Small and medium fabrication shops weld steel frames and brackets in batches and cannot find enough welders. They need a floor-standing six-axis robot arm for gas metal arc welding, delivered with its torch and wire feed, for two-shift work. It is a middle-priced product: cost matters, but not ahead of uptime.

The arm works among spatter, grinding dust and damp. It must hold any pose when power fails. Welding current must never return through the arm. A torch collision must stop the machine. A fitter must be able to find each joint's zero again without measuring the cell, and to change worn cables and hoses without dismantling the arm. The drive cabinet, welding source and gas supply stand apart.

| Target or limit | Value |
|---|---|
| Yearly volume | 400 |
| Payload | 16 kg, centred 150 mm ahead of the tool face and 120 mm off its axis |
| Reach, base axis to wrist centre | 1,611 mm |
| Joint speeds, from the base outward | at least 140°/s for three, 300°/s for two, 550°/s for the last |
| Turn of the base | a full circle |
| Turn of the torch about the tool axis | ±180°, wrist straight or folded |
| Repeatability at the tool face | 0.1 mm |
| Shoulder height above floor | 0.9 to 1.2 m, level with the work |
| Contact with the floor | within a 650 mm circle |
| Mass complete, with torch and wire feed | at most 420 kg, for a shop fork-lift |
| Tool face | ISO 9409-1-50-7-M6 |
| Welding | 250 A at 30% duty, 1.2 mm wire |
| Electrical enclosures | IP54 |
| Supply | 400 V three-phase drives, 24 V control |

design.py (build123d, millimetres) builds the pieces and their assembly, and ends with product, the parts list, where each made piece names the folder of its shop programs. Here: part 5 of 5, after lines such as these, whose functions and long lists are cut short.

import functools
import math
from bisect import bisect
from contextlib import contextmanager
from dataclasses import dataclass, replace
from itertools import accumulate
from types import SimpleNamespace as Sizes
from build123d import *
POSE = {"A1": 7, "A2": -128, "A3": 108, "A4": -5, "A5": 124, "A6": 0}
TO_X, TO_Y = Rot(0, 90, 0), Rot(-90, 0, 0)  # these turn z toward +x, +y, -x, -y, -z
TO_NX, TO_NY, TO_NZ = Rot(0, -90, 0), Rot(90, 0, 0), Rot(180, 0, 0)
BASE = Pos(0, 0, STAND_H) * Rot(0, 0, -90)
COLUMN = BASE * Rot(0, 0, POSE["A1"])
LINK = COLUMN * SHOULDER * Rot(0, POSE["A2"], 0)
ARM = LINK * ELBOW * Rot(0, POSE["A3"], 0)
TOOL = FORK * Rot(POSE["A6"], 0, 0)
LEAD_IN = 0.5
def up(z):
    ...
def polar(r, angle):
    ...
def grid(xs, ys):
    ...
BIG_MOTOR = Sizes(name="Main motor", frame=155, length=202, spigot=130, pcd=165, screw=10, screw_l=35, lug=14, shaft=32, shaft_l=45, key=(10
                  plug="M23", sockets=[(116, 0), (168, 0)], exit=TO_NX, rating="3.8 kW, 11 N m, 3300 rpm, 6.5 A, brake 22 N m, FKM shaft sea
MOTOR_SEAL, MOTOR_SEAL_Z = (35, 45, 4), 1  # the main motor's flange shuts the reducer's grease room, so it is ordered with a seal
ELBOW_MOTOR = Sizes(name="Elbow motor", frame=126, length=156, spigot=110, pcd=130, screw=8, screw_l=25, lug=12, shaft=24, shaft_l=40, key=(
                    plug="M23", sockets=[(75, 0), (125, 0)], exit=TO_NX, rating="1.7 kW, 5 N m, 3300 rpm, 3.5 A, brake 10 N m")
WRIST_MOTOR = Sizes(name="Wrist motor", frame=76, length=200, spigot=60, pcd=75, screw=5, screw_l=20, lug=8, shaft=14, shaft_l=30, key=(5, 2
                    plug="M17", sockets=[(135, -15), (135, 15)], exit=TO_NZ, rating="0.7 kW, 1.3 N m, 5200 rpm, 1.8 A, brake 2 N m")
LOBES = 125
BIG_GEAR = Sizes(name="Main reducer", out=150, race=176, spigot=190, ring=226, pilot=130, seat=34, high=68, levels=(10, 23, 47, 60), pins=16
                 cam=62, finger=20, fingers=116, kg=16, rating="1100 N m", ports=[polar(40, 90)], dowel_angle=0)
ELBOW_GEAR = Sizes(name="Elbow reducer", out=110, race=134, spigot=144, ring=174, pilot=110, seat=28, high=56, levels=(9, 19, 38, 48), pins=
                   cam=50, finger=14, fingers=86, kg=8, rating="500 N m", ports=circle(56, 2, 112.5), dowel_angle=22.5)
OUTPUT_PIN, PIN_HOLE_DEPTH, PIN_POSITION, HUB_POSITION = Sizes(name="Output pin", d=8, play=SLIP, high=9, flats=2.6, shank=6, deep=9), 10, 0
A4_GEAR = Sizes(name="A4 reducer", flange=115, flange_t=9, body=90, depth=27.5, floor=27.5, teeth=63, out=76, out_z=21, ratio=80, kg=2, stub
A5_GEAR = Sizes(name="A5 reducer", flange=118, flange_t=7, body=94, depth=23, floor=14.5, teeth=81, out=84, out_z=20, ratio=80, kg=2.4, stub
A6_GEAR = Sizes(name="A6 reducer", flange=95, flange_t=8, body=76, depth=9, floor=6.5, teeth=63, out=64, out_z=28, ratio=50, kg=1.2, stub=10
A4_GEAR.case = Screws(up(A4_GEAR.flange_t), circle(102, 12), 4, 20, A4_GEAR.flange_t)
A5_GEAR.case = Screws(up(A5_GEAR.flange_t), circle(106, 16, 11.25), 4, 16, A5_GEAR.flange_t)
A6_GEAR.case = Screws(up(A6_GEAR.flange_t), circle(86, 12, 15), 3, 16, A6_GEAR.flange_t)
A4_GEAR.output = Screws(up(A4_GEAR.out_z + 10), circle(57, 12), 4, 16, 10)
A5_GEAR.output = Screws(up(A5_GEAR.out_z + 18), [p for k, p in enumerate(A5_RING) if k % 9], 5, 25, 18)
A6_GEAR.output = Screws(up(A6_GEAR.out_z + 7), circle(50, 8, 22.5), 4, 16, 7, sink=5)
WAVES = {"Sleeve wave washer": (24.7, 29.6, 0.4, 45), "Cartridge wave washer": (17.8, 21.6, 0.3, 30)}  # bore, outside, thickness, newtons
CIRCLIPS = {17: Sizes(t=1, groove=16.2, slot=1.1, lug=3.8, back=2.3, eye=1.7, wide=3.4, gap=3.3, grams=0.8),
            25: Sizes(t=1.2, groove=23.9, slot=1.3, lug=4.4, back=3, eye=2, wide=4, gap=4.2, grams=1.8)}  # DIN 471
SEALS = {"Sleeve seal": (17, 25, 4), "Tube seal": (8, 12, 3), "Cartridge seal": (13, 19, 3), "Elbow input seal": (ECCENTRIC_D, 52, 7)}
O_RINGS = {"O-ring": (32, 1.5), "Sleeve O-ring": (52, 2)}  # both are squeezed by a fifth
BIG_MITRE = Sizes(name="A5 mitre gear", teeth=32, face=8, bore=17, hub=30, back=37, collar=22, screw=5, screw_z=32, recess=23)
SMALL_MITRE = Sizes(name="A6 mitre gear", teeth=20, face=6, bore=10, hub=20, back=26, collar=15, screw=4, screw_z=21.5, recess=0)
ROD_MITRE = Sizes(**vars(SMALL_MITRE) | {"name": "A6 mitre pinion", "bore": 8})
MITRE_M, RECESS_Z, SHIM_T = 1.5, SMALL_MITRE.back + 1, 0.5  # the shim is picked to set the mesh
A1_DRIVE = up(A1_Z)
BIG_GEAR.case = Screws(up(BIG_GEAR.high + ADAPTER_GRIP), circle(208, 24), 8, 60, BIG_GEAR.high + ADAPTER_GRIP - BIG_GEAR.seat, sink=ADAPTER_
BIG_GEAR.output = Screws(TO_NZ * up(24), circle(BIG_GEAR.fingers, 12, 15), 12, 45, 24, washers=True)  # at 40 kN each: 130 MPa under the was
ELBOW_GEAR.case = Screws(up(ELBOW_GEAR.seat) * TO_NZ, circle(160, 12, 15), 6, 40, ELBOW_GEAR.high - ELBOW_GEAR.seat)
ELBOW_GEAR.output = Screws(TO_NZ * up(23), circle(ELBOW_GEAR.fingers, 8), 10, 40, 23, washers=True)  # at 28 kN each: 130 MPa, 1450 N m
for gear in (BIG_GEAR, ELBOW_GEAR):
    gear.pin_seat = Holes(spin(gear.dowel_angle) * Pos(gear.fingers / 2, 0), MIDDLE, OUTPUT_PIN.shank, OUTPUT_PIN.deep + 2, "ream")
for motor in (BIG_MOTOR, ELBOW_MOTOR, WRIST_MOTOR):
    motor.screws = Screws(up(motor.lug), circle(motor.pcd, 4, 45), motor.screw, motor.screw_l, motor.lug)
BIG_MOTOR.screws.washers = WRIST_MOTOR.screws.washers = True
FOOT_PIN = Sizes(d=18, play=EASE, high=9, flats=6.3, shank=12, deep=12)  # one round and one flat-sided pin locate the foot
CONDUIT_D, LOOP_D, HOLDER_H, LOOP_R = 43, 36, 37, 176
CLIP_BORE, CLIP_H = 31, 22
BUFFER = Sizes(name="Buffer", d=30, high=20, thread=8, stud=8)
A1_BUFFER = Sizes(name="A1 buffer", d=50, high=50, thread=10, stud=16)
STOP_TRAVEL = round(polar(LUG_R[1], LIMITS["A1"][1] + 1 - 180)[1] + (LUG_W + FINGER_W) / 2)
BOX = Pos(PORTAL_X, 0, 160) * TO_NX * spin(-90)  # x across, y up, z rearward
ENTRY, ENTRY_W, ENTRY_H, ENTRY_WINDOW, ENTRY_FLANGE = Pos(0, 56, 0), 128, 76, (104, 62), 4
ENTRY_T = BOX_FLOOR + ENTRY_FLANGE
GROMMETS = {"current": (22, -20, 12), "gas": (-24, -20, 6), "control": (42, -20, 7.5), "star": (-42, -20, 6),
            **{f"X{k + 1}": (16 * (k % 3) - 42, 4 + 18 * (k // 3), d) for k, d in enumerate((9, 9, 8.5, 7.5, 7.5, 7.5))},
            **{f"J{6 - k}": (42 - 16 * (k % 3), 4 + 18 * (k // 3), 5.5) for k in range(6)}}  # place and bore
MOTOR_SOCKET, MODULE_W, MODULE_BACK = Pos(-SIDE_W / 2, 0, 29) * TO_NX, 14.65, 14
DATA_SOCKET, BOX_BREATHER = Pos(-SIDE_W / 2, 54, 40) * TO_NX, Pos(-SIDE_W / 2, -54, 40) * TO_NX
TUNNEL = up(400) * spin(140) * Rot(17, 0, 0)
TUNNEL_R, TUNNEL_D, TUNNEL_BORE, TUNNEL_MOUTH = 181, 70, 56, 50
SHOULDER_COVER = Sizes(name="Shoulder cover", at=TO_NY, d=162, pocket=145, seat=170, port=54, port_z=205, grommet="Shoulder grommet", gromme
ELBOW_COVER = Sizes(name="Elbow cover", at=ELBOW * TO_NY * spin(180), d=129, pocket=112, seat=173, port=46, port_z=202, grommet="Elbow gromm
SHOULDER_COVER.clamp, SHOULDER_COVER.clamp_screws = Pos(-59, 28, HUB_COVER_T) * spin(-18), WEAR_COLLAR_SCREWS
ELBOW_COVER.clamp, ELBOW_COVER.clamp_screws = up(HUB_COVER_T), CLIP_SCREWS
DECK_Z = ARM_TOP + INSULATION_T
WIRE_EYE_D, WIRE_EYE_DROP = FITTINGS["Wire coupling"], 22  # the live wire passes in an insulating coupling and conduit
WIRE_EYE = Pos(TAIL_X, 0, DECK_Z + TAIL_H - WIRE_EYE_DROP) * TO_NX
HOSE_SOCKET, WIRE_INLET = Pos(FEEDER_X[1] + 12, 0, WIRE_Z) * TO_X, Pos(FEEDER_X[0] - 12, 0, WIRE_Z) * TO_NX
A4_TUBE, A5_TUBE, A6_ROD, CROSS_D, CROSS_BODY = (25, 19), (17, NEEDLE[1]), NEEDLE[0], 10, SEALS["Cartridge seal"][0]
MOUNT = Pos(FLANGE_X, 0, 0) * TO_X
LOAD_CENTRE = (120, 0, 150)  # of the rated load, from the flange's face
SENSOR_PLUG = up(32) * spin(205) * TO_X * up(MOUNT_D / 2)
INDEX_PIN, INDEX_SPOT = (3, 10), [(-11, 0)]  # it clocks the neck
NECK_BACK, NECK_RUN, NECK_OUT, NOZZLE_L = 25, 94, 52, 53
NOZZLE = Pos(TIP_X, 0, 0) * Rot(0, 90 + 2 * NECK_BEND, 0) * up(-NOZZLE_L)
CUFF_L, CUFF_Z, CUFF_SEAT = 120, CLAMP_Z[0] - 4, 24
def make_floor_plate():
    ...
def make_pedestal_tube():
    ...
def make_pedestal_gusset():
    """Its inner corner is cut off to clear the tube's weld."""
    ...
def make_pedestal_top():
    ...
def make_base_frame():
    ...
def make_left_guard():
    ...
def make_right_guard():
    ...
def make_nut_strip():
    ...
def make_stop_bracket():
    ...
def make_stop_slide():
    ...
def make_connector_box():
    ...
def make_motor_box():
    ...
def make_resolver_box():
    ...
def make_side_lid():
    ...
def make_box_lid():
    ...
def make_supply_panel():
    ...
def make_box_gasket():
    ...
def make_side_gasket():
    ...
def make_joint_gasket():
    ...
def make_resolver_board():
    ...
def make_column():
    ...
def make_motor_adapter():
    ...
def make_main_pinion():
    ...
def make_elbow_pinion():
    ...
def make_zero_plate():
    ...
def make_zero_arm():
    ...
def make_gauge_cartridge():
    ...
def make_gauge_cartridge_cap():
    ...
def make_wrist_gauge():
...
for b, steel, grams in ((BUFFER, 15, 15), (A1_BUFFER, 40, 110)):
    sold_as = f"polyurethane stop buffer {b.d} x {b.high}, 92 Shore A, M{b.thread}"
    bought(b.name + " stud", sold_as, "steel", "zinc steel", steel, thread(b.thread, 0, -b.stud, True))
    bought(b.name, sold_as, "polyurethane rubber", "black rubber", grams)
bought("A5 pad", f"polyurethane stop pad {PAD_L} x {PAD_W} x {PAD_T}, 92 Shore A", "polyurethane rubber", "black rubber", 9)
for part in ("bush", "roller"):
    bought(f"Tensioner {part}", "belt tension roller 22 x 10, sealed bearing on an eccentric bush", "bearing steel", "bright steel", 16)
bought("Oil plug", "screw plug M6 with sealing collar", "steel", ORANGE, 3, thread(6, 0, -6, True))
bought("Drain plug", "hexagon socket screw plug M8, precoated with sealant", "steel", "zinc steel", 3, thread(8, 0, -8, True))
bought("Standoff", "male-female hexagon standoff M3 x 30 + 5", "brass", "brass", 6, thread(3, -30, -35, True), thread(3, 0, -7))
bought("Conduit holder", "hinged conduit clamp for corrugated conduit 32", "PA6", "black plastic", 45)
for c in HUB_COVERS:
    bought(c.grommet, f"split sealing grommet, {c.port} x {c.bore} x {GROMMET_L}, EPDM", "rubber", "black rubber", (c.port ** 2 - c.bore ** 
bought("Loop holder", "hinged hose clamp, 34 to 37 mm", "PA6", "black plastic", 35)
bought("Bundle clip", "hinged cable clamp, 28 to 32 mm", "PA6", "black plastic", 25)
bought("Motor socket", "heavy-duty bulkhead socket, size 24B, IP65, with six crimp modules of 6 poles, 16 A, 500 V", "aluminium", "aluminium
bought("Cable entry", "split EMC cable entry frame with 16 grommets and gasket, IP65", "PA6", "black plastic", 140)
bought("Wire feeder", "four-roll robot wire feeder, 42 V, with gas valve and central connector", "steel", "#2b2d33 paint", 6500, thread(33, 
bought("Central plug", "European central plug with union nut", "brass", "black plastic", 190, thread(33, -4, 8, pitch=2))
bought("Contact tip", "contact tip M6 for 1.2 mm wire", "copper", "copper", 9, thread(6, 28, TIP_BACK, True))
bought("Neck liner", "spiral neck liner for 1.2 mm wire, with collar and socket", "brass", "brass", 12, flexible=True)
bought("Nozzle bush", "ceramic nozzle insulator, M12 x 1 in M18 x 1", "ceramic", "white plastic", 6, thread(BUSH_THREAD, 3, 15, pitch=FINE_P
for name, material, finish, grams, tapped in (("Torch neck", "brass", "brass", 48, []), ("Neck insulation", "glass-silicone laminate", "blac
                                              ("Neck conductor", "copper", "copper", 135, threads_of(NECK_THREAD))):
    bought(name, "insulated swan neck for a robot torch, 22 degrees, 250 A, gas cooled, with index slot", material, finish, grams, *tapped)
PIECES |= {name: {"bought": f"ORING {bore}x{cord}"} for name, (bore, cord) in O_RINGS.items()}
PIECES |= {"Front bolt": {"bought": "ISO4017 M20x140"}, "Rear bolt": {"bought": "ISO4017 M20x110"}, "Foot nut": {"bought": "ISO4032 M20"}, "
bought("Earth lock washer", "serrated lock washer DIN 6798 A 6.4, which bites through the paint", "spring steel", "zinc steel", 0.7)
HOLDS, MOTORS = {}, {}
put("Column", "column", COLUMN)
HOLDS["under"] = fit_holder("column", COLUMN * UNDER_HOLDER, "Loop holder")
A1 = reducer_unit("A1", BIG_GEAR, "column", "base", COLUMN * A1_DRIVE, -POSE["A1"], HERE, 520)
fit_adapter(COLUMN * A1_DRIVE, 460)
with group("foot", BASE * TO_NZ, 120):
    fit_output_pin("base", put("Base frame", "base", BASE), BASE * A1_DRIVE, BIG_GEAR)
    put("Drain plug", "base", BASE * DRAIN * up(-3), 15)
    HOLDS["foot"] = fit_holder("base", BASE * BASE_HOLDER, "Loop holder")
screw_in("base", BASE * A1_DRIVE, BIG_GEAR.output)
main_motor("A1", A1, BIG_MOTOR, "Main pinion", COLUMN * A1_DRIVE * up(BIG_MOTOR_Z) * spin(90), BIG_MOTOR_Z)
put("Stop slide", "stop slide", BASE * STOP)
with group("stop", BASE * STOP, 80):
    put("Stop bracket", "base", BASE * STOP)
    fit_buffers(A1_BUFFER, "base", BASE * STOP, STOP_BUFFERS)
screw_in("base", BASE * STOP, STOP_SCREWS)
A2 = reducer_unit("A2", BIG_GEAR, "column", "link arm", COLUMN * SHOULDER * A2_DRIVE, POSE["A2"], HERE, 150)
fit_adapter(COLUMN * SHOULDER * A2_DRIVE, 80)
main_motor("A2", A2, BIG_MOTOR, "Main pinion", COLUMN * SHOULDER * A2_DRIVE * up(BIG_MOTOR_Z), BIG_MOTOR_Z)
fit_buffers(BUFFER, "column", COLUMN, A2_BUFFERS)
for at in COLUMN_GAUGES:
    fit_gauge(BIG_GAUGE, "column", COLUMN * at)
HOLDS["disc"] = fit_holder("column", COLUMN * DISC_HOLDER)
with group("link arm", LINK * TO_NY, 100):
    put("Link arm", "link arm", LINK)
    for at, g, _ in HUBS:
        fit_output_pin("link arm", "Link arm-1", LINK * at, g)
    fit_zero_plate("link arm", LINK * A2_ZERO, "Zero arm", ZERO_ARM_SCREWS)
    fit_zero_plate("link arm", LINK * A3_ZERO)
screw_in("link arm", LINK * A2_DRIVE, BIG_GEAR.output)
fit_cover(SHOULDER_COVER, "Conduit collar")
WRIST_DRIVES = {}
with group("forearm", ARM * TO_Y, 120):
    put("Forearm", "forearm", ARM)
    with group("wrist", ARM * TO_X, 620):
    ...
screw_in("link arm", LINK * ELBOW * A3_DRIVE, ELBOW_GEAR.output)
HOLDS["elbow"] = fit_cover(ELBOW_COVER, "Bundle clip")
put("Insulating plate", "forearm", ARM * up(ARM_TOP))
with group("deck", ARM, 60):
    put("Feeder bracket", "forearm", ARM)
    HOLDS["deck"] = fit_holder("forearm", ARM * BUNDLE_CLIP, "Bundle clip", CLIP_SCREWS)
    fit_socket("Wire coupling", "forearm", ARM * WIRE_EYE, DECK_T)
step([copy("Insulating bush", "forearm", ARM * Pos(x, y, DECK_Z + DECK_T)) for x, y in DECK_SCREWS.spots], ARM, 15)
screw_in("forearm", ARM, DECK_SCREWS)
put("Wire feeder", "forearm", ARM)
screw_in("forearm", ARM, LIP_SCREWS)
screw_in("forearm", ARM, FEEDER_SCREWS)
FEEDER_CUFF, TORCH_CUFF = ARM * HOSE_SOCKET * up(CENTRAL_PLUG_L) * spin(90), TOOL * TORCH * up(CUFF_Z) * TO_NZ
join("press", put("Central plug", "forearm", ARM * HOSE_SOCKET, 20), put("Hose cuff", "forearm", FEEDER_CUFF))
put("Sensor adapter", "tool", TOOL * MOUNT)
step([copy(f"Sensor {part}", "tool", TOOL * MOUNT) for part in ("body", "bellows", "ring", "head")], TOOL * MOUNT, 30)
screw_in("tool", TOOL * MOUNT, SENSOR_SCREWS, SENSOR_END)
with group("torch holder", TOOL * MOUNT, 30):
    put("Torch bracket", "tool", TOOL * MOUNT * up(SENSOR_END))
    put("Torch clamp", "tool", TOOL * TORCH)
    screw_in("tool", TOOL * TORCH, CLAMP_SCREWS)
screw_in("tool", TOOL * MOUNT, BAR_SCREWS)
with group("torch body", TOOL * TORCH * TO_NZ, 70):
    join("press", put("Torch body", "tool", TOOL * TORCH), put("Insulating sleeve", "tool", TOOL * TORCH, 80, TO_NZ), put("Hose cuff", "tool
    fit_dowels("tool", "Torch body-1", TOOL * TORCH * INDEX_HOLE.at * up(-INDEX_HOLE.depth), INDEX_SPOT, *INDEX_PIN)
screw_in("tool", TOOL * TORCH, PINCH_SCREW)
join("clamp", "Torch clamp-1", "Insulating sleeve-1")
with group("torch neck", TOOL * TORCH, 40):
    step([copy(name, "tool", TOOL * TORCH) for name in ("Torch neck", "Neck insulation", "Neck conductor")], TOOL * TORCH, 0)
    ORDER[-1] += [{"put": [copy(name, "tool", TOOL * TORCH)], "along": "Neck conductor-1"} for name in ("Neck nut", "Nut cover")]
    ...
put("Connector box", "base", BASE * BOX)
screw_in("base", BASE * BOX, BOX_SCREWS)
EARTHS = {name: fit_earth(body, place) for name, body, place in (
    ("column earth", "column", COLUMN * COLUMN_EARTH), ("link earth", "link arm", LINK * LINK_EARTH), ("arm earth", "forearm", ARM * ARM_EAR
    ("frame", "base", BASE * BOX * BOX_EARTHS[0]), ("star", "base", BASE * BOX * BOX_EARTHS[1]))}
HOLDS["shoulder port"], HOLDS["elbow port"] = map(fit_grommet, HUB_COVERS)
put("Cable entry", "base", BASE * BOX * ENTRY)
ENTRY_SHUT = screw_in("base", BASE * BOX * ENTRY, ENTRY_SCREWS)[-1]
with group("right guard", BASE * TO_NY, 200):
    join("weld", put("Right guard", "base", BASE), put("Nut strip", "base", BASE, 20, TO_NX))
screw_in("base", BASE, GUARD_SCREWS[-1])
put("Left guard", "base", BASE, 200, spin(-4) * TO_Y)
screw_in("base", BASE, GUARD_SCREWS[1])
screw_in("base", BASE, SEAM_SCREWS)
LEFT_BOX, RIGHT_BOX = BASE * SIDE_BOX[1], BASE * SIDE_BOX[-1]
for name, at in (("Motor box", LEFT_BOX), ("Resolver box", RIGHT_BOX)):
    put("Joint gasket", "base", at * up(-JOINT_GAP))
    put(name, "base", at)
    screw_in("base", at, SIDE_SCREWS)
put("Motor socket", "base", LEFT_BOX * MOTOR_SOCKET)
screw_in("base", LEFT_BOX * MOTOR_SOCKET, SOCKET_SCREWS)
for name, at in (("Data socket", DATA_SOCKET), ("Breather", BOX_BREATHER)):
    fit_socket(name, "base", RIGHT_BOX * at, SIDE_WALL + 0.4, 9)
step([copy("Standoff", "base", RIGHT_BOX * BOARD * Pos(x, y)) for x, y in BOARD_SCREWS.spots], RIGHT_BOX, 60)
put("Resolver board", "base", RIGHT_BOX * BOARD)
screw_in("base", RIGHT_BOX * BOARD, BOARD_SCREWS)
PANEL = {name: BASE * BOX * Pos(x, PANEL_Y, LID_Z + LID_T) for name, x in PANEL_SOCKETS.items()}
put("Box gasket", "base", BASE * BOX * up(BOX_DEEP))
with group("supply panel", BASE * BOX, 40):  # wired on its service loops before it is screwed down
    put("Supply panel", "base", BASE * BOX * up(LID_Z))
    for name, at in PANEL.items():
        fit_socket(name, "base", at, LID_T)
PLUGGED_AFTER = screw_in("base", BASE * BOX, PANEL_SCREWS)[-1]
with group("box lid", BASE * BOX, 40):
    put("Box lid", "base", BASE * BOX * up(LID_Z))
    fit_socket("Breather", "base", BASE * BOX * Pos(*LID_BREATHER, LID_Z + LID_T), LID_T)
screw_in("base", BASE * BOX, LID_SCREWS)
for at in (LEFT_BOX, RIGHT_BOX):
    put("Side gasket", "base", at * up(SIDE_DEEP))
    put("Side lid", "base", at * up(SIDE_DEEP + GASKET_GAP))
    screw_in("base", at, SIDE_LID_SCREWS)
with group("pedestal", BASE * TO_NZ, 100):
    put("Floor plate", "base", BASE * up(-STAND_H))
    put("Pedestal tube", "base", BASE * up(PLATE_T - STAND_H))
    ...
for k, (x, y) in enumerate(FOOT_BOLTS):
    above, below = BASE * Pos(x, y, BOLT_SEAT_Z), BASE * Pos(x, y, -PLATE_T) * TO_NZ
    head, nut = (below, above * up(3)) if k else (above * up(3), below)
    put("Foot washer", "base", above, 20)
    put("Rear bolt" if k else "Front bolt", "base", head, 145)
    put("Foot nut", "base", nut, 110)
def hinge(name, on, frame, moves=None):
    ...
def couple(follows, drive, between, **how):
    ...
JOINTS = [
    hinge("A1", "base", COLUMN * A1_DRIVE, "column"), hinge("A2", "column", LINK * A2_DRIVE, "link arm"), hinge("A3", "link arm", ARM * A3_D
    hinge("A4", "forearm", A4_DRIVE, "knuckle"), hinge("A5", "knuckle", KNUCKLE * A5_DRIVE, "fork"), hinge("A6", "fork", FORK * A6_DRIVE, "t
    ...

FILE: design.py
# The wrist's shafts run through A4 and A5, so the controller adds A4's turn to the A5 and A6 motors, and A5's to the A6 motor; each couple has one drive only
COUPLES = [
    couple("A4 shaft", "A4", [A4[2], A4[1]], ratio=A4_GEAR.ratio, unit=True),
    couple("A4 rotor", "A4 shaft", ["Motor pulley-1", "A4 pulley-1"], belt=BELTS["A4"]),
    couple("A5 input", "A5", [A5[2], A5[1]], ratio=-A5_GEAR.ratio, unit=True),
    couple("A5 shaft", "A5 input", A5_MESH, ratio=-1),
    couple("A5 rotor", "A5 shaft", ["Motor pulley-2", "A5 pulley-1"], belt=BELTS["A5"]),
    couple("A6 input", "A6", [A6[2], A6[1]], ratio=-A6_GEAR.ratio, unit=True),
    couple("second cross shaft", "A6 input", NOSE_MESH, ratio=-1),
    couple("first cross shaft", "second cross shaft", ["Knuckle pulley-1", "Fork pulley-1"], belt="Wrist belt-1"),
    couple("A6 shaft", "first cross shaft", A6_MESH, ratio=-1),
]
for name, unit, sense in (("A1", A1, 1), ("A2", A2, -1), ("A3", A3, 1)):
    JOINTS.append(hinge(f"{name} rotor", unit.body, unit.shaft * up(BIG_GEAR.seat)))
    COUPLES.append(couple(f"{name} rotor", name, [unit.eccentric, unit.case if sense > 0 else unit.cage], ratio=sense * LOBES, unit=True))
    for k, (cam, lobed) in enumerate(zip(unit.cams, unit.discs), 1):
        JOINTS.append(hinge(f"{name} disc {k}", f"{name} rotor", cam))
        COUPLES.append(couple(f"{name} disc {k}", f"{name} rotor", [lobed, unit.eccentric], ratio=-(LOBES + 1) / LOBES, unit=True))
# The A6 motor turns with A5 as well as with A4
DRIVES = [{"joint": name, "by": [parts[1], parts[-1]], "rated": rated, "peak": peak, "speed": speed, "brake": True, **more} for name, parts, rated, peak, speed, more in (
    ("A1", A1.motor, 1100, 2700, 156, {}), ("A2", A2.motor, 1100, 2700, 156, {}), ("A3", A3.motor, 500, 1250, 156, {}),
    ("A4", WRIST_DRIVES["A4"], 63, 137, 330, {}), ("A5", WRIST_DRIVES["A5"], 63, 137, 330, {"with": "A4"}), ("A6", WRIST_DRIVES["A6"], 27, 69, 615, {"with": "A4"}))]

# ---------------------------------------------------------------- wiring
# The cabinet and the welding source stand apart; their cables end at the sockets on the base.
#   Drives, 400 V three-phase from six channels in the cabinet, by the motor socket: A1 and A2 6.5 A on 1 mm2, A3 3.5 A on 0.75 mm2, A4 to A6 1.8 A on 0.5 mm2.
#   Brakes, 24 V from the cabinet's brake outputs, 0.9 A (wrist 0.4 A) each, in the motor cables; they close when the stop circuit in the cabinet cuts the drives.
#   Resolver board, 24 V, 0.2 A, and RS-485, by the data socket; its J1 to J6 excite and read each motor's resolver and temperature sensor.
#   Wire feeder and gas valve, 42 V, 3 A, and the collision sensor's 24 V loop to the cabinet's stop input, by the control socket.
#   The feeder's case floats: no core earths it, and its cable's screen is earthed at the cable entry alone.
#   Earth: from the motor socket to the connector box, from there to column, link arm and forearm, and in each motor's cable.
#   Welding current, 250 A at 30 % duty (135 A without end), by the current socket; it returns through the work. Shielding gas by the coupling.
#   Fuses, mains switch and the trips for overcurrent and motor heat are in the cabinet and the welding source
def end(piece, by, frame, **more):
    return {"on": piece, "by": by, "at": point(frame), "out": axis(frame), "row": axis(frame * TO_Y), **more}


def ring_lug(name):
    return end(EARTHS[name].screw, "ring M6", EARTHS[name].place * TO_X, row=axis(EARTHS[name].place))


def breakout(frame, at, along):
    return {"at": point(frame, *at), "along": point(Rot(*frame.orientation), *along)}


def way(frame, *spots):
    return [point(frame, *spot) for spot in spots]


def cable(kind, start, finish, cores, **more):
    return {"kind": kind, "from": start, "to": finish, "cores": [[net, str(k), str(k), colour, amps] for k, (net, colour, amps) in enumerate(cores, 1)], **more}


def covered(cover, *via):
    return {"via": list(via), "cover": cover}


COLOURS = ("white", "brown", "green", "yellow", "grey", "pink", "blue", "red")
BONDED = ("column earth", "link earth", "arm earth")
TERMINALS = LEFT_BOX * MOTOR_SOCKET * up(-MODULE_BACK) * TO_NZ
ENTRIES = {name: BASE * BOX * ENTRY * Pos(x, y, ENTRY_T / 2) for name, (x, y, _) in GROMMETS.items()}
ENDS = {
    "current": end("Current socket-1", "screw", PANEL["Current socket"] * TO_NZ * up(16), amps=400, mm2=70),
    "gas": end("Gas coupling-1", "fitting", PANEL["Gas coupling"] * TO_NZ * up(16)),
    "control": end("Control socket-1", "solder", PANEL["Control socket"] * TO_NZ * up(16), pitch=1.8),
    "control strip": {"by": "strip", "at": point(ENTRIES["control"], z=20), "along": axis(BASE * BOX)},
    "feeder current": end("Wire feeder-1", "screw", ARM * FEEDER_SUPPLY[0], amps=400, mm2=70),
    "feeder control": end("Wire feeder-1", "M17 8", ARM * FEEDER_SUPPLY[1]),
    "feeder gas": end("Wire feeder-1", "fitting", ARM * FEEDER_SUPPLY[2]),
    **{name: ring_lug(name) for name in ("star", *BONDED)},
}
CONTROL_CORES = list(zip(("FEED_P", "FEED_N", "VALVE", "COMMON", "TACHO_A", "TACHO_B", "CRASH_A", "CRASH_B"), COLOURS, (3, 3, 0.2, 0.2, 0.02, 0.02, 0.02, 0.02)))
CABLES = [{"kind": "PU hose 6x4", "d": 6, "from": "gas", "to": "feeder gas"}, cable("8x0.34 screened robot cable", "control strip", "feeder control", CONTROL_CORES)]
WIRES = [["WELD", "current.1", "feeder current.1", "50 mm2 silicone black", 135], *[["PE", "star.1", f"{name}.1", "2.5 mm2 PTFE flex green-yellow"] for name in BONDED],
         *[[net, f"control.{n}", f"control strip.{n}", f"0.34 mm2 flex {colour}", load] for n, (net, colour, load) in enumerate(CONTROL_CORES, 1)]]
for k, (amps, mm2) in enumerate([(6.5, 1), (6.5, 1), (3.5, 0.75), *[(1.8, 0.5)] * 3], 1):
    motor, brake, module = MOTORS[f"A{k}"], 0.9 if k < 4 else 0.4, TERMINALS * Pos(0, MODULE_W * (k - 3.5))
    ENDS[f"X{k}"] = end("Motor socket-1", "ferrule", module, pins={str(n): point(module, *spot) for n, spot in enumerate(grid([-8, 0, 8], [-3, 3]), 1)}, after=PLUGGED_AFTER)
    ENDS[f"S{k}"] = {"by": "strip", "at": point(ENTRIES[f"X{k}"], z=20), "along": axis(BASE * BOX)}  # jacket and screen end behind the cable entry
    ENDS[f"J{k}"] = {"board": "Resolver board-1", "ref": f"J{k}", "keyed": "numbered sleeve", "after": PLUGGED_AFTER}
    for socket, name in enumerate("MR"):
        ENDS[f"{name}{k}"] = end(motor.case, f"{motor.kind.plug} {6 + 2 * socket}", motor.place * motor_socket(motor.kind, socket), keyed="insert coding and numbered sleeve")
    cores = list(zip((f"U{k}", f"V{k}", "PE", f"BRAKE{k}", f"BRAKE_N{k}", f"W{k}"), ("black", "brown", "green-yellow", "white", "blue", "grey"), (amps, amps, 0, brake, brake, amps)))
    CABLES.append(cable(f"6x{mm2} screened robot cable 600 V", f"S{k}", f"M{k}", cores))
    WIRES += [[net, f"X{k}.{n}", f"S{k}.{n}", f"{mm2} mm2 flex 600 V {colour}", load] for n, (net, colour, load) in enumerate(cores, 1)]
    CABLES.append(cable("8x0.14 twisted pair screened robot cable", f"J{k}", f"R{k}",
                        zip(("EXC_P", "EXC_N", f"SIN{k}_P", f"SIN{k}_N", f"COS{k}_P", f"COS{k}_N", f"TEMP{k}", "GND"), COLOURS, [0.03] * 8)))

HOLDS |= {
    **{f"{name} entry": {"by": "Cable entry-1", "at": point(at), "along": axis(at), "after": ENTRY_SHUT} for name, at in ENTRIES.items()},
    "base": breakout(BASE, (-166, 58, 104), (0.25, 0.75, -0.6)),
    "column": breakout(COLUMN, (-137, -97, 486), (0.45, -0.88, 0.15)),
    "A1": breakout(COLUMN, (-104, -190, 575), (-0.5, 0.87, 0)),
    "A2": breakout(COLUMN, (20, 192, 500), (1, 0, 0.3)),
    "rear": breakout(ARM, (-80, 84, DECK_Z - CLIP_H), (-1, 0, 0)),
}
RUNS = [
    *[[f"X{k}", tail, *way(BASE, (-262, 150, 147 + MODULE_W * k), (-280, 95 - 5 * k, 195 + 9 * k)), f"S{k}", 20, f"X{k} entry", length, "base"]
      for k, (tail, length) in enumerate(zip((180, 190, 198, 170, 180, 200), (160, 165, 170, 175, 185, 190)), 1)],
    *[[f"J{k}", tail, *way(BASE, (-272, -155, 266 - 19.5 * k), (-282, -85, 250 - 9 * k)), f"J{k} entry", length, "base"]
      for k, (tail, length) in enumerate(zip((235, 220, 200, 240, 230, 215), (195, 200, 210, 185, 185, 195)), 1)],
    # Service loops under the rail: the supply panel is wired, and its terminals are checked, while it is held off the box
    ["current", 215, *way(BASE * BOX, (26, -73, 13), (62, -40, 20), (52, 5, 38)), "current entry", 165, "base"],
    ["gas", 215, *way(BASE * BOX, (-42, -70, 20), (-68, -40, 20), (-55, 5, 34)), "gas entry", 145, "base"],
    covered("braid", "control", 200, *way(BASE * BOX, (65, -75, 22), (95, -40, 20), (75, 5, 34)), "control strip"), ["control strip", 20, "control entry", 180, "base"],
    covered("sleeve", "star", 175, *way(BASE * BOX, (-92, -60, 14), (-75, 5, 24)), "star entry"), ["star entry", 135, "base"],
    covered("sleeve", "column", 125, "column earth"), covered("sleeve", "elbow", 150, "link earth"), covered("sleeve", "rear", 90, "arm earth"),
    covered("sleeve", "base", 118, "foot"),
    covered("sleeve", "foot", 1160, *way(BASE, *[(*polar(LOOP_R, a), z) for a, z in ((95, 72), (55, 62), (15, 66), (-20, 120), (-36, 215), (-20, 315), (15, 358), (45, 360))]), "under"),
    # The cables of A1 and A2 pass the tunnel beside the main bundle, which goes on in a conduit
    covered("sleeve", "under", 424, *way(COLUMN, (*polar(LOOP_R + 4, 100), 364)), *way(COLUMN * TUNNEL, *[polar(TUNNEL_R + 9, a) for a in (-15, 10, 30, 50)]), "disc"),
    covered("ties", "under", 463, *way(COLUMN, (*polar(LOOP_R - 18, 100), 364)), *way(COLUMN * TUNNEL, *[(*polar(TUNNEL_R - 15, a), 6) for a in (-15, 10, 30, 50)]), "column"),
    covered("ties", "column", 305, *way(COLUMN, (-100, -170, 488), (-62, -245, 520)), "A1"),
    ["A1", 110, "M1"], ["A1", 115, "R1"],
    covered("ties", "A1", 550, *way(COLUMN, (-155, -90, 545), (-175, 10, 505), (-145, 110, 482), (-70, 175, 480)), "A2"),
    ["A2", 180, "M2"], ["A2", 180, "R2"],
    covered("conduit 32", "disc", 792, *way(COLUMN, (-147, -129, 469), (-81, -165, 476), (-5, -176, 479), (71, -174, 479), (148, -170, 479), (222, -176, 492), (274, -199, 541)),
            *way(LINK, (-55, -215, 29), (-20, -208, 3)), "shoulder port"),
    covered("sleeve", "shoulder port", 515, "elbow port", 84, "elbow", 560, *way(LINK, (760, -200, -30), (800, -170, -100), (770, -120, -180), (715, -70, -215)), "arm"),
    covered("sleeve", "arm", 322, *way(ARM, (185, 55, 60), (130, 78, 68), (66, 84, 80), (5, 84, 100)), "deck", 35, "rear"),
    ["rear", 200, *way(ARM, (-145, 100, 88), (-162, 120, 48)), "M3"], ["rear", 220, *way(ARM, (-145, 120, 92), (-162, 165, 48)), "R3"],
    *[["rear", length, *way(ARM, *spots), name] for name, length, *spots in (("M4", 310, (-122, 76, 40), (-125, 66, -90)), ("R4", 275, (-130, 70, 40), (-140, 62, -70)), ("M5", 170), ("R5", 160),
                                                                             ("M6", 225, (-150, 70, 20)), ("R6", 210, (-160, 64, 40)))],
    *[["rear", length, *way(ARM, (-165, y, 108)), f"feeder {name}"] for name, length, y in (("current", 225, 80), ("control", 205, 102), ("gas", 240, 124))],
]
# The hose's ends are stiffened against kinking as far as the two branches where the sensor's lead leaves its conduit; the stiffeners are not drawn
HOSE_HOLDS = {
    **{name: {"by": f"Hose cuff-{k}", "at": point(at, z=CUFF_L - 5), "along": axis(at)} for k, (name, at) in enumerate((("feeder cuff", FEEDER_CUFF), ("torch cuff", TORCH_CUFF)), 1)},
    "feeder branch": breakout(ARM, (310, -1, 188), (0.93, -0.03, -0.35)), "torch branch": breakout(ARM, (782, -42, -279), (0.85, -0.51, -0.05)),
}
HARNESSES = [
    {"name": "Robot", "after": EARTHS["star"].screw, "ends": ENDS, "holds": HOLDS, "runs": RUNS, "cables": CABLES, "wires": WIRES},
    {"name": "Data", "after": PLUGGED_AFTER,
     "ends": {"socket": end("Data socket-1", "solder", RIGHT_BOX * DATA_SOCKET * TO_NZ * up(16), pitch=2.5), "board": {"board": "Resolver board-1", "ref": "J7"}},
     "runs": [{"via": ["socket", 85, *way(RIGHT_BOX, (-30, 58, 48), (5, 62, 54)), "board"], "cover": "twisted"}],
     "wires": [[net, f"socket.{k}", f"board.{k}", f"AWG26 {colour}", 0.2] for k, (net, colour) in enumerate((("+24V", "red"), ("GND", "black"), ("RS485_A", "green"), ("RS485_B", "yellow")), 1)]},
    {"name": "Earth", "after": PLUGGED_AFTER,
     "ends": {"socket": end("Motor socket-1", "screw", TERMINALS * Pos(0, -50)), "frame": ring_lug("frame")},
     "runs": [["socket", 105, *way(BASE, (-262, 146, 150), (-256, 125, 165)), "frame"]], "wires": [["PE", "socket.1", "frame.1", "4 mm2 green-yellow"]]},
    {"name": "Wire inlet", "ends": {"coupling": end("Wire coupling-1", "fitting", ARM * WIRE_EYE * TO_NZ * up(16)), "feeder": end("Wire feeder-1", "fitting", ARM * WIRE_INLET)},
     "runs": [["coupling", 200, "feeder"]], "cables": [{"kind": "insulating wire conduit, PE hose 8x4", "d": 8, "from": "coupling", "to": "feeder"}]},
    {"name": "Torch hose",
     "ends": {"feeder": end("Central plug-1", "lead", FEEDER_CUFF * up(30)), "torch": end("Torch body-1", "solder", TORCH_CUFF * up(30), amps=400, mm2=35, after="Torch body-1"),
              "sensor": end("Sensor body-1", "lead", TOOL * MOUNT * SENSOR_PLUG * up(16) * TO_NX * up(22)), "stop loop": end("Wire feeder-1", "M12 4", ARM * FEEDER_LEAD, fitted_in_place=True)},
     "holds": HOSE_HOLDS,
     "runs": [["feeder", 85, "feeder cuff"], ["torch cuff", 85, "torch"],
              covered("conduit 26", "feeder cuff", 91, "feeder branch", 1065, *way(ARM, (438, -10, 146), (546, -37, 117), (660, -84, 94), (765, -140, 58), (855, -185, -6), (915, -196, -100),
                                                                                   (912, -160, -206), (850, -92, -274)), "torch branch", 84, "torch cuff"),
              ["torch branch", 215, "sensor"],
              {"cover": "ties", "via": ["feeder branch", 1330, *way(ARM, (290, 30, 192), (235, 42, 196), (180, 46, 192)),  # the spare length hangs in a tied coil
                                        *way(ARM, (145, 66, 180), (135, 112, 120), *[(130 - 0.9 * k, 112 + u, -10 + 1.5 * v) for k in range(23) for u, v in [polar(36, 135 + 45 * k)]],
                                             (112, 130, 100), (150, 124, 170), (165, 124, 212)), "stop loop"]}],
     "wires": [["WELD", "feeder.1", "torch.1", "35 mm2 silicone black", 135]],
     "cables": [{"kind": "PU hose 6x4", "d": 6, "from": "feeder", "to": "torch"}, {"kind": "wire liner hose 4.5x2", "d": 4.5, "from": "feeder", "to": "torch"},
                cable("2x0.25 robot cable", "stop loop", "sensor", (("CRASH_A", "blue", 0.02), ("CRASH_B", "red", 0.02)), d=4.5)]},
]


def reach(seconds, *angles, **more):
    return {"move": {name: angle - POSE[name] for name, angle in zip(POSE, angles)}, "seconds": seconds, **more}


SHOW = [reach(1.2, -50, -85, 80, 30, 45, -30), reach(0.8, -32, -48, 82, 25, 40, -30), reach(1.2, 0, -55, 100, 0, 30, 0, steady=True), reach(1.2, 32, -48, 82, -25, 40, 30, steady=True),
        reach(0.9, 70, -30, 20, -40, -10, 45), reach(1.4, *POSE.values())]


def pinned_hubs(*hubs):
    """The first hub's face and spigot are the datums; each pin hole is reamed in one set-up with its spigot."""
    spigots = [{"at": point(at, g.out / 2, 0, LEAD_IN), "size": "H7"} for at, g in hubs]
    pins = [{"at": point(g.pin_seat.on(at).at, OUTPUT_PIN.shank / 2, 0, -OUTPUT_PIN.deep / 2), "size": "H7", "position": PIN_POSITION} for at, g in hubs]
    face = point(hubs[0][0], hubs[0][1].fingers / 4)
    return {"datums": [face, spigots[0]["at"]], "features": [spigots[0], *[{**spigot, "position": HUB_POSITION} for spigot in spigots[1:]], *pins]}


def copies(name, piece):
    return [place * piece for place in PLACES[name]]


if __name__ == "__main__":
    assembly = Compound(children=[
        *copies("Column", make_column()),  # Column
        *copies("Loop holder", conduit_holder(LOOP_D, HOLDER_H)),  # Loop holder
        *copies("Screw M6x16", cap_screw(6, 16)),  # Screw M6x16
        *copies("Main reducer case", reducer_case(BIG_GEAR)),  # Main reducer case
        *copies("Main reducer cage", reducer_cage(BIG_GEAR)),  # Main reducer cage
        *copies("Main reducer eccentric", reducer_eccentric(BIG_GEAR)),  # Main reducer eccentric
        *copies("Main reducer disc", reducer_disc(BIG_GEAR)),  # Main reducer disc
        *copies("Main reducer inner race", reducer_race(BIG_GEAR, inner=True)),  # Main reducer inner race
        *copies("Main reducer outer race", reducer_race(BIG_GEAR, inner=False)),  # Main reducer outer race
        *copies("Main reducer seal", lip_seal(BIG_GEAR.out, BIG_GEAR.race, BIG_GEAR.levels[0] - 3)),  # Main reducer seal
        *copies("Output pin", locating_pin(OUTPUT_PIN, flats=True)),  # Output pin
        *copies("Motor adapter", make_motor_adapter()),  # Motor adapter
        *copies("Oil plug", make_oil_plug()),  # Oil plug
        *copies("Washer M8", washer(8)),  # Washer M8
        *copies("Screw M8x60", cap_screw(8, 60)),  # Screw M8x60
        *copies("Base frame", make_base_frame()),  # Base frame
        *copies("Drain plug", set_screw(8, 8)),  # Drain plug
        *copies("Washer M12", washer(12)),  # Washer M12
        *copies("Screw M12x45", cap_screw(12, 45)),  # Screw M12x45

        *copies("Main motor case", motor_case(BIG_MOTOR)),  # Main motor case
        *copies("Main motor stator", motor_stator(BIG_MOTOR)),  # Main motor stator
        *copies("Main motor brake", motor_brake(BIG_MOTOR)),  # Main motor brake
        *copies("Main motor resolver", motor_resolver(BIG_MOTOR)),  # Main motor resolver
        *copies("Main motor bearing", motor_bearing(BIG_MOTOR)),  # Main motor bearing
        *copies("Main motor seal", lip_seal(*MOTOR_SEAL)),  # Main motor seal
        *copies("Main motor rotor", motor_rotor(BIG_MOTOR)),  # Main motor rotor
        *copies("Main pinion", make_main_pinion()),  # Main pinion
        *copies("Set screw M6x8", set_screw(6, 8)),  # Set screw M6x8
        *copies("Screw M10x35", cap_screw(10, 35)),  # Screw M10x35
        *copies("Stop bracket", make_stop_bracket()),  # Stop bracket
        *copies("A1 buffer stud", buffer_stud(A1_BUFFER)),  # A1 buffer stud
        *copies("A1 buffer", buffer(A1_BUFFER)),  # A1 buffer
        *copies("Buffer stud", buffer_stud(BUFFER)),  # Buffer stud
        *copies("Buffer", buffer(BUFFER)),  # Buffer
        *copies("Stop slide", make_stop_slide()),  # Stop slide
        *copies("Screw M12x70", cap_screw(12, 70)),  # Screw M12x70
        *copies("Gauge cartridge", make_gauge_cartridge()),  # Gauge cartridge
        *copies("Gauge cartridge cap", make_gauge_cartridge_cap()),  # Gauge cartridge cap
        *copies("Conduit holder", conduit_holder(CONDUIT_D, HOLDER_H)),  # Conduit holder
        *copies("Link arm", make_link_arm()),  # Link arm
        *copies("Zero arm", make_zero_arm()),  # Zero arm
        *copies("Shoulder cover", hub_cover(SHOULDER_COVER)),  # Shoulder cover
        *copies("Elbow cover", hub_cover(ELBOW_COVER)),  # Elbow cover
        *copies("Button screw M4x12", button_screw(4, 12)),  # Button screw M4x12
        *copies("Conduit collar", make_conduit_collar()),  # Conduit collar
        *copies("Shoulder grommet", grommet(SHOULDER_COVER)),  # Shoulder grommet
        *copies("Elbow grommet", grommet(ELBOW_COVER)),  # Elbow grommet
        *copies("Zero plate", make_zero_plate()),  # Zero plate
        *copies("Screw M3x8", cap_screw(3, 8)),  # Screw M3x8
        *copies("Forearm", make_forearm()),  # Forearm
        *copies("Wrist housing", make_wrist_housing()),  # Wrist housing
        *copies("Wrist gauge", make_wrist_gauge()),  # Wrist gauge
        *copies("Wrist gauge cap", make_wrist_gauge_cap()),  # Wrist gauge cap
        *copies("Gauge arm", make_gauge_arm()),  # Gauge arm
        *copies("A4 reducer housing", wave_housing(A4_GEAR)),  # A4 reducer housing
        *copies("A4 reducer output", wave_output(A4_GEAR)),  # A4 reducer output
        *copies("A4 reducer input", wave_input(A4_GEAR)),  # A4 reducer input
        *copies("A4 shaft", make_a4_shaft()),  # A4 shaft
        *copies("Key", make_key()),  # Key
        *copies("Set screw M5x6", set_screw(5, 6)),  # Set screw M5x6
        *copies("Screw M4x20", cap_screw(4, 20)),  # Screw M4x20
        *copies("Screw M5x100", cap_screw(5, 100)),  # Screw M5x100
        *copies("Output drum", make_output_drum()),  # Output drum
        *copies("Screw M4x16", cap_screw(4, 16)),  # Screw M4x16
        *copies("Knuckle", make_knuckle()),  # Knuckle
        *copies("Bearing sleeve", make_bearing_sleeve()),  # Bearing sleeve
        *copies("Sleeve seal", lip_seal(*SEALS["Sleeve seal"])),  # Sleeve seal
        *copies("Bearing 6903 inner", bearing_ring("6903", inner=True)),  # Bearing 6903 inner
        *copies("Bearing 6903 outer", bearing_ring("6903", inner=False)),  # Bearing 6903 outer
        *copies("A5 shaft", make_a5_shaft()),  # A5 shaft
        *copies("Needle bearing", make_needle_bearing()),  # Needle bearing
        *copies("Tube seal", lip_seal(*SEALS["Tube seal"])),  # Tube seal
        *copies("A5 mitre gear", mitre_gear(BIG_MITRE)),  # A5 mitre gear
        *copies("A6 shaft", make_a6_shaft()),  # A6 shaft
        *copies("A6 mitre pinion", mitre_gear(ROD_MITRE)),  # A6 mitre pinion
        *copies("Pinion spacer", make_pinion_spacer()),  # Pinion spacer
        *copies("A6 mitre gear", mitre_gear(SMALL_MITRE)),  # A6 mitre gear
        *copies("Set screw M4x5", set_screw(4, 5)),  # Set screw M4x5
        *copies("Bearing 698 inner", bearing_ring("698", inner=True)),  # Bearing 698 inner
        *copies("Bearing 698 outer", bearing_ring("698", inner=False)),  # Bearing 698 outer
        *copies("Bearing cap", make_bearing_cap()),  # Bearing cap
        *copies("Screw M5x20", cap_screw(5, 20)),  # Screw M5x20
        *copies("A5 reducer housing", wave_housing(A5_GEAR)),  # A5 reducer housing
        *copies("A5 reducer output", wave_output(A5_GEAR)),  # A5 reducer output
        *copies("A5 reducer input", wave_input(A5_GEAR, BIG_MITRE)),  # A5 reducer input
        *copies("Wheel washer", ring(6.6, 22, 0, 2)),  # Wheel washer
        *copies("A5 pad", make_a5_pad()),  # A5 pad
        *copies("Wrist fork", make_wrist_fork()),  # Wrist fork
        *copies("Pull dowel", make_pull_dowel()),  # Pull dowel
        *copies("Flat-sided pull dowel", make_pull_dowel(flats=True)),  # Flat-sided pull dowel
        *copies("Bearing 6807 inner", bearing_ring("6807", inner=True)),  # Bearing 6807 inner
        *copies("Bearing 6807 outer", bearing_ring("6807", inner=False)),  # Bearing 6807 outer
        *copies("Bearing cartridge", make_bearing_cartridge()),  # Bearing cartridge
        *copies("Cartridge seal", lip_seal(*SEALS["Cartridge seal"])),  # Cartridge seal
        *copies("O-ring", o_ring(*O_RINGS["O-ring"])),  # O-ring
        *copies("Sleeve O-ring", o_ring(*O_RINGS["Sleeve O-ring"])),  # Sleeve O-ring
        *copies("Sleeve wave washer", wave_washer(*WAVES["Sleeve wave washer"][:3])),  # Sleeve wave washer
        *copies("Cartridge wave washer", wave_washer(*WAVES["Cartridge wave washer"][:3])),  # Cartridge wave washer
        *copies("Circlip 17", circlip(CIRCLIPS[17])),  # Circlip 17
        *copies("Circlip 25", circlip(CIRCLIPS[25])),  # Circlip 25
        *copies("Shim", ring(CROSS_D + 0.05, 16, 0, SHIM_T)),  # Shim
        *copies("Bearing 6900 inner", bearing_ring("6900", inner=True)),  # Bearing 6900 inner
        *copies("Bearing 6900 outer", bearing_ring("6900", inner=False)),  # Bearing 6900 outer
        *copies("Cross shaft", make_cross_shaft()),  # Cross shaft
        *copies("Knuckle pulley", make_knuckle_pulley()),  # Knuckle pulley
        *copies("Wrist belt", toothed_belt(WRIST_BELT)),  # Wrist belt
        *copies("Fork pulley", make_fork_pulley()),  # Fork pulley
        *copies("Tensioner bush", make_tensioner_bush()),  # Tensioner bush
        *copies("Tensioner roller", make_tensioner_roller()),  # Tensioner roller
        *copies("Side cover", make_side_cover()),  # Side cover
        *copies("A6 reducer housing", wave_housing(A6_GEAR)),  # A6 reducer housing
        *copies("A6 reducer output", wave_output(A6_GEAR)),  # A6 reducer output
        *copies("A6 reducer input", wave_input(A6_GEAR, SMALL_MITRE)),  # A6 reducer input
        *copies("Screw M3x16", cap_screw(3, 16)),  # Screw M3x16
        *copies("Tool flange", make_tool_flange()),  # Tool flange
        *copies("Bearing 6005 inner", bearing_ring("6005", inner=True)),  # Bearing 6005 inner
        *copies("Bearing 6005 outer", bearing_ring("6005", inner=False)),  # Bearing 6005 outer
        *copies("A4 pulley", make_a4_pulley()),  # A4 pulley
        *copies("Bearing 3807 inner", bearing_ring("3807", inner=True)),  # Bearing 3807 inner
        *copies("Bearing 3807 outer", bearing_ring("3807", inner=False)),  # Bearing 3807 outer
        *copies("A5 pulley", make_a5_pulley()),  # A5 pulley
        *copies("A6 coupling", make_a6_coupling()),  # A6 coupling
        *copies("Motor belt", toothed_belt(MOTOR_BELT)),  # Motor belt
        *copies("Dowel 6x12", dowel(6, 12)),  # Dowel 6x12
        *copies("Belt housing", make_belt_housing()),  # Belt housing
        *copies("Belt hatch", make_belt_hatch()),  # Belt hatch
        *copies("Screw M6x55", cap_screw(6, 55)),  # Screw M6x55
        *copies("Screw M6x90", cap_screw(6, 90)),  # Screw M6x90
        *copies("Wrist motor case", motor_case(WRIST_MOTOR)),  # Wrist motor case
        *copies("Wrist motor stator", motor_stator(WRIST_MOTOR)),  # Wrist motor stator
        *copies("Wrist motor brake", motor_brake(WRIST_MOTOR)),  # Wrist motor brake
        *copies("Wrist motor resolver", motor_resolver(WRIST_MOTOR)),  # Wrist motor resolver
        *copies("Wrist motor bearing", motor_bearing(WRIST_MOTOR)),  # Wrist motor bearing
        *copies("Wrist motor rotor", motor_rotor(WRIST_MOTOR)),  # Wrist motor rotor
        *copies("Motor pulley", make_motor_pulley()),  # Motor pulley
        *copies("Washer M5", washer(5)),  # Washer M5
        *copies("Screw M5x16", cap_screw(5, 16)),  # Screw M5x16
        *copies("Elbow reducer case", reducer_case(ELBOW_GEAR)),  # Elbow reducer case
        *copies("Elbow reducer cage", reducer_cage(ELBOW_GEAR)),  # Elbow reducer cage
        *copies("Elbow reducer eccentric", reducer_eccentric(ELBOW_GEAR)),  # Elbow reducer eccentric
        *copies("Elbow reducer disc", reducer_disc(ELBOW_GEAR)),  # Elbow reducer disc
        *copies("Elbow reducer inner race", reducer_race(ELBOW_GEAR, inner=True)),  # Elbow reducer inner race
        *copies("Elbow reducer outer race", reducer_race(ELBOW_GEAR, inner=False)),  # Elbow reducer outer race
        *copies("Elbow reducer seal", lip_seal(ELBOW_GEAR.out, ELBOW_GEAR.race, ELBOW_GEAR.levels[0] - 3)),  # Elbow reducer seal
        *copies("Elbow input seal", lip_seal(*SEALS["Elbow input seal"])),  # Elbow input seal
        *copies("Screw M6x40", cap_screw(6, 40)),  # Screw M6x40
        *copies("Elbow motor case", motor_case(ELBOW_MOTOR)),  # Elbow motor case
        *copies("Elbow motor stator", motor_stator(ELBOW_MOTOR)),  # Elbow motor stator
        *copies("Elbow motor brake", motor_brake(ELBOW_MOTOR)),  # Elbow motor brake
        *copies("Elbow motor resolver", motor_resolver(ELBOW_MOTOR)),  # Elbow motor resolver
        *copies("Elbow motor bearing", motor_bearing(ELBOW_MOTOR)),  # Elbow motor bearing
        *copies("Elbow motor rotor", motor_rotor(ELBOW_MOTOR)),  # Elbow motor rotor
        *copies("Elbow pinion", make_elbow_pinion()),  # Elbow pinion
        *copies("Screw M8x25", cap_screw(8, 25)),  # Screw M8x25
        *copies("Bundle clip", conduit_holder(CLIP_BORE, CLIP_H)),  # Bundle clip
        *copies("Washer M10", washer(10)),  # Washer M10
        *copies("Screw M10x40", cap_screw(10, 40)),  # Screw M10x40
        *copies("Feeder bracket", make_feeder_bracket()),  # Feeder bracket
        *copies("Wire coupling", panel_socket(WIRE_EYE_D, 4)),  # Wire coupling
        *copies("Wire coupling nut", panel_nut(WIRE_EYE_D)),  # Wire coupling nut
        *copies("Button screw M5x10", button_screw(5, 10)),  # Button screw M5x10
        *copies("Insulating plate", make_insulating_plate()),  # Insulating plate
        *copies("Insulating bush", make_insulating_bush()),  # Insulating bush
        *copies("Wire feeder", make_wire_feeder()),  # Wire feeder
        *copies("Button screw M5x8", button_screw(5, 8)),  # Button screw M5x8
        *copies("Central plug", make_central_plug()),  # Central plug
        *copies("Hose cuff", make_hose_cuff()),  # Hose cuff
        *copies("Sensor adapter", make_sensor_adapter()),  # Sensor adapter
        *copies("Sensor body", make_sensor_body()),  # Sensor body
        *copies("Sensor bellows", make_sensor_bellows()),  # Sensor bellows
        *copies("Sensor ring", make_sensor_ring()),  # Sensor ring
        *copies("Sensor head", make_sensor_head()),  # Sensor head
        *copies("Screw M6x35", cap_screw(6, 35)),  # Screw M6x35

        *copies("Torch bracket", make_torch_bracket()),  # Torch bracket
        *copies("Torch clamp", make_torch_clamp()),  # Torch clamp
        *copies("Torch body", make_torch_body()),  # Torch body
        *copies("Dowel 3x10", dowel(*INDEX_PIN)),  # Dowel 3x10
        *copies("Insulating sleeve", make_insulating_sleeve()),  # Insulating sleeve
        *copies("Screw M5x25", cap_screw(5, 25)),  # Screw M5x25
        *copies("Torch neck", make_torch_neck()),  # Torch neck
        *copies("Neck insulation", make_neck_insulation()),  # Neck insulation
        *copies("Neck conductor", make_neck_conductor()),  # Neck conductor
        *copies("Neck nut", make_neck_nut()),  # Neck nut
        *copies("Nut cover", make_nut_cover()),  # Nut cover
        *copies("Tip holder", make_tip_holder()),  # Tip holder
        *copies("Neck liner", make_neck_liner()),  # Neck liner
        *copies("Contact tip", make_contact_tip()),  # Contact tip
        *copies("Nozzle bush", make_nozzle_bush()),  # Nozzle bush
        *copies("Gas nozzle", make_gas_nozzle()),  # Gas nozzle
        *copies("Connector box", make_connector_box()),  # Connector box
        *copies("Cable entry", make_cable_entry()),  # Cable entry
        *copies("Screw M5x12", cap_screw(5, 12)),  # Screw M5x12
        *copies("Earth lock washer", make_earth_lock_washer()),  # Earth lock washer
        *copies("Button screw M6x10", button_screw(6, 10)),  # Button screw M6x10
        *copies("Right guard", make_right_guard()),  # Right guard
        *copies("Nut strip", make_nut_strip()),  # Nut strip
        *copies("Left guard", make_left_guard()),  # Left guard
        *copies("Motor box", make_motor_box()),  # Motor box
        *copies("Resolver box", make_resolver_box()),  # Resolver box
        *copies("Joint gasket", make_joint_gasket()),  # Joint gasket
        *copies("Motor socket", make_motor_socket()),  # Motor socket
        *copies("Button screw M4x10", button_screw(4, 10)),  # Button screw M4x10
        *copies("Control socket", panel_socket(16)),  # Control socket
        *copies("Control socket nut", panel_nut(16)),  # Control socket nut
        *copies("Data socket", panel_socket(20)),  # Data socket
        *copies("Data socket nut", panel_nut(20)),  # Data socket nut
        *copies("Breather", make_breather()),  # Breather
        *copies("Breather nut", panel_nut(16)),  # Breather nut
        *copies("Standoff", make_standoff()),  # Standoff
        *copies("Resolver board", make_resolver_board()),  # Resolver board
        *copies("Screw M3x6", cap_screw(3, 6)),  # Screw M3x6
        *copies("Supply panel", make_supply_panel()),  # Supply panel
        *copies("Current socket", panel_socket(30)),  # Current socket
        *copies("Current socket nut", panel_nut(30)),  # Current socket nut
        *copies("Gas coupling", panel_socket(12)),  # Gas coupling
        *copies("Gas coupling nut", panel_nut(12)),  # Gas coupling nut
        *copies("Box lid", make_box_lid()),  # Box lid
        *copies("Box gasket", make_box_gasket()),  # Box gasket
        *copies("Side lid", make_side_lid()),  # Side lid
        *copies("Side gasket", make_side_gasket()),  # Side gasket
        *copies("Floor plate", make_floor_plate()),  # Floor plate
        *copies("Pedestal tube", make_pedestal_tube()),  # Pedestal tube
        *copies("Pedestal top", make_pedestal_top()),  # Pedestal top
        *copies("Pedestal gusset", make_pedestal_gusset()),  # Pedestal gusset
        *copies("Round foot pin", locating_pin(FOOT_PIN)),  # Round foot pin
        *copies("Flat-sided foot pin", locating_pin(FOOT_PIN, flats=True)),  # Flat-sided foot pin
        *copies("Foot washer", ring(21, 37, 0, 3)),  # Foot washer
        *copies("Front bolt", foot_bolt(140)),  # Front bolt
        *copies("Foot nut", make_foot_nut()),  # Foot nut
        *copies("Rear bolt", foot_bolt(110)),  # Rear bolt
    ])

    product = {
        "name": "Six-axis arc welding robot, 16 kg",
        "yearly": 400,
        "pieces": PIECES,
        "bodies": BODIES,
        "joins": JOINS,
        "joints": JOINTS,
        "couples": COUPLES,
        "stops": [{"joint": "stop slide", "at": s * STOP_TRAVEL, "between": ["Stop slide-1", buffer]} for s, buffer in ((-1, "A1 buffer-1"), (1, "A1 buffer-2"))],
        "drives": DRIVES,
        "tools": [{"on": "Tool flange-1", "at": point(TOOL * MOUNT, *LOAD_CENTRE), "payload_kg": 16}],
        "tolerances": {"Base frame": pinned_hubs((A1_DRIVE, BIG_GEAR)), "Link arm": pinned_hubs(*[hub[:2] for hub in HUBS])},
        "harnesses": HARNESSES,
        "order": ORDER[0],
        "show": SHOW,
        "stands": False,
        "mounted": ["Floor plate-1"],
        "spec": {"grams": 329000, "mates": [["Tool flange-1", "PCD 50"]],
                 "flows": [{"of": "gas", "bar": 0.1, "in": point(TORCH_CUFF, 2.75, 0, 18), "out": point(TOOL * NOZZLE, 5.5, 0, NOZZLE_L - 3), "bore": 1}]},
    }
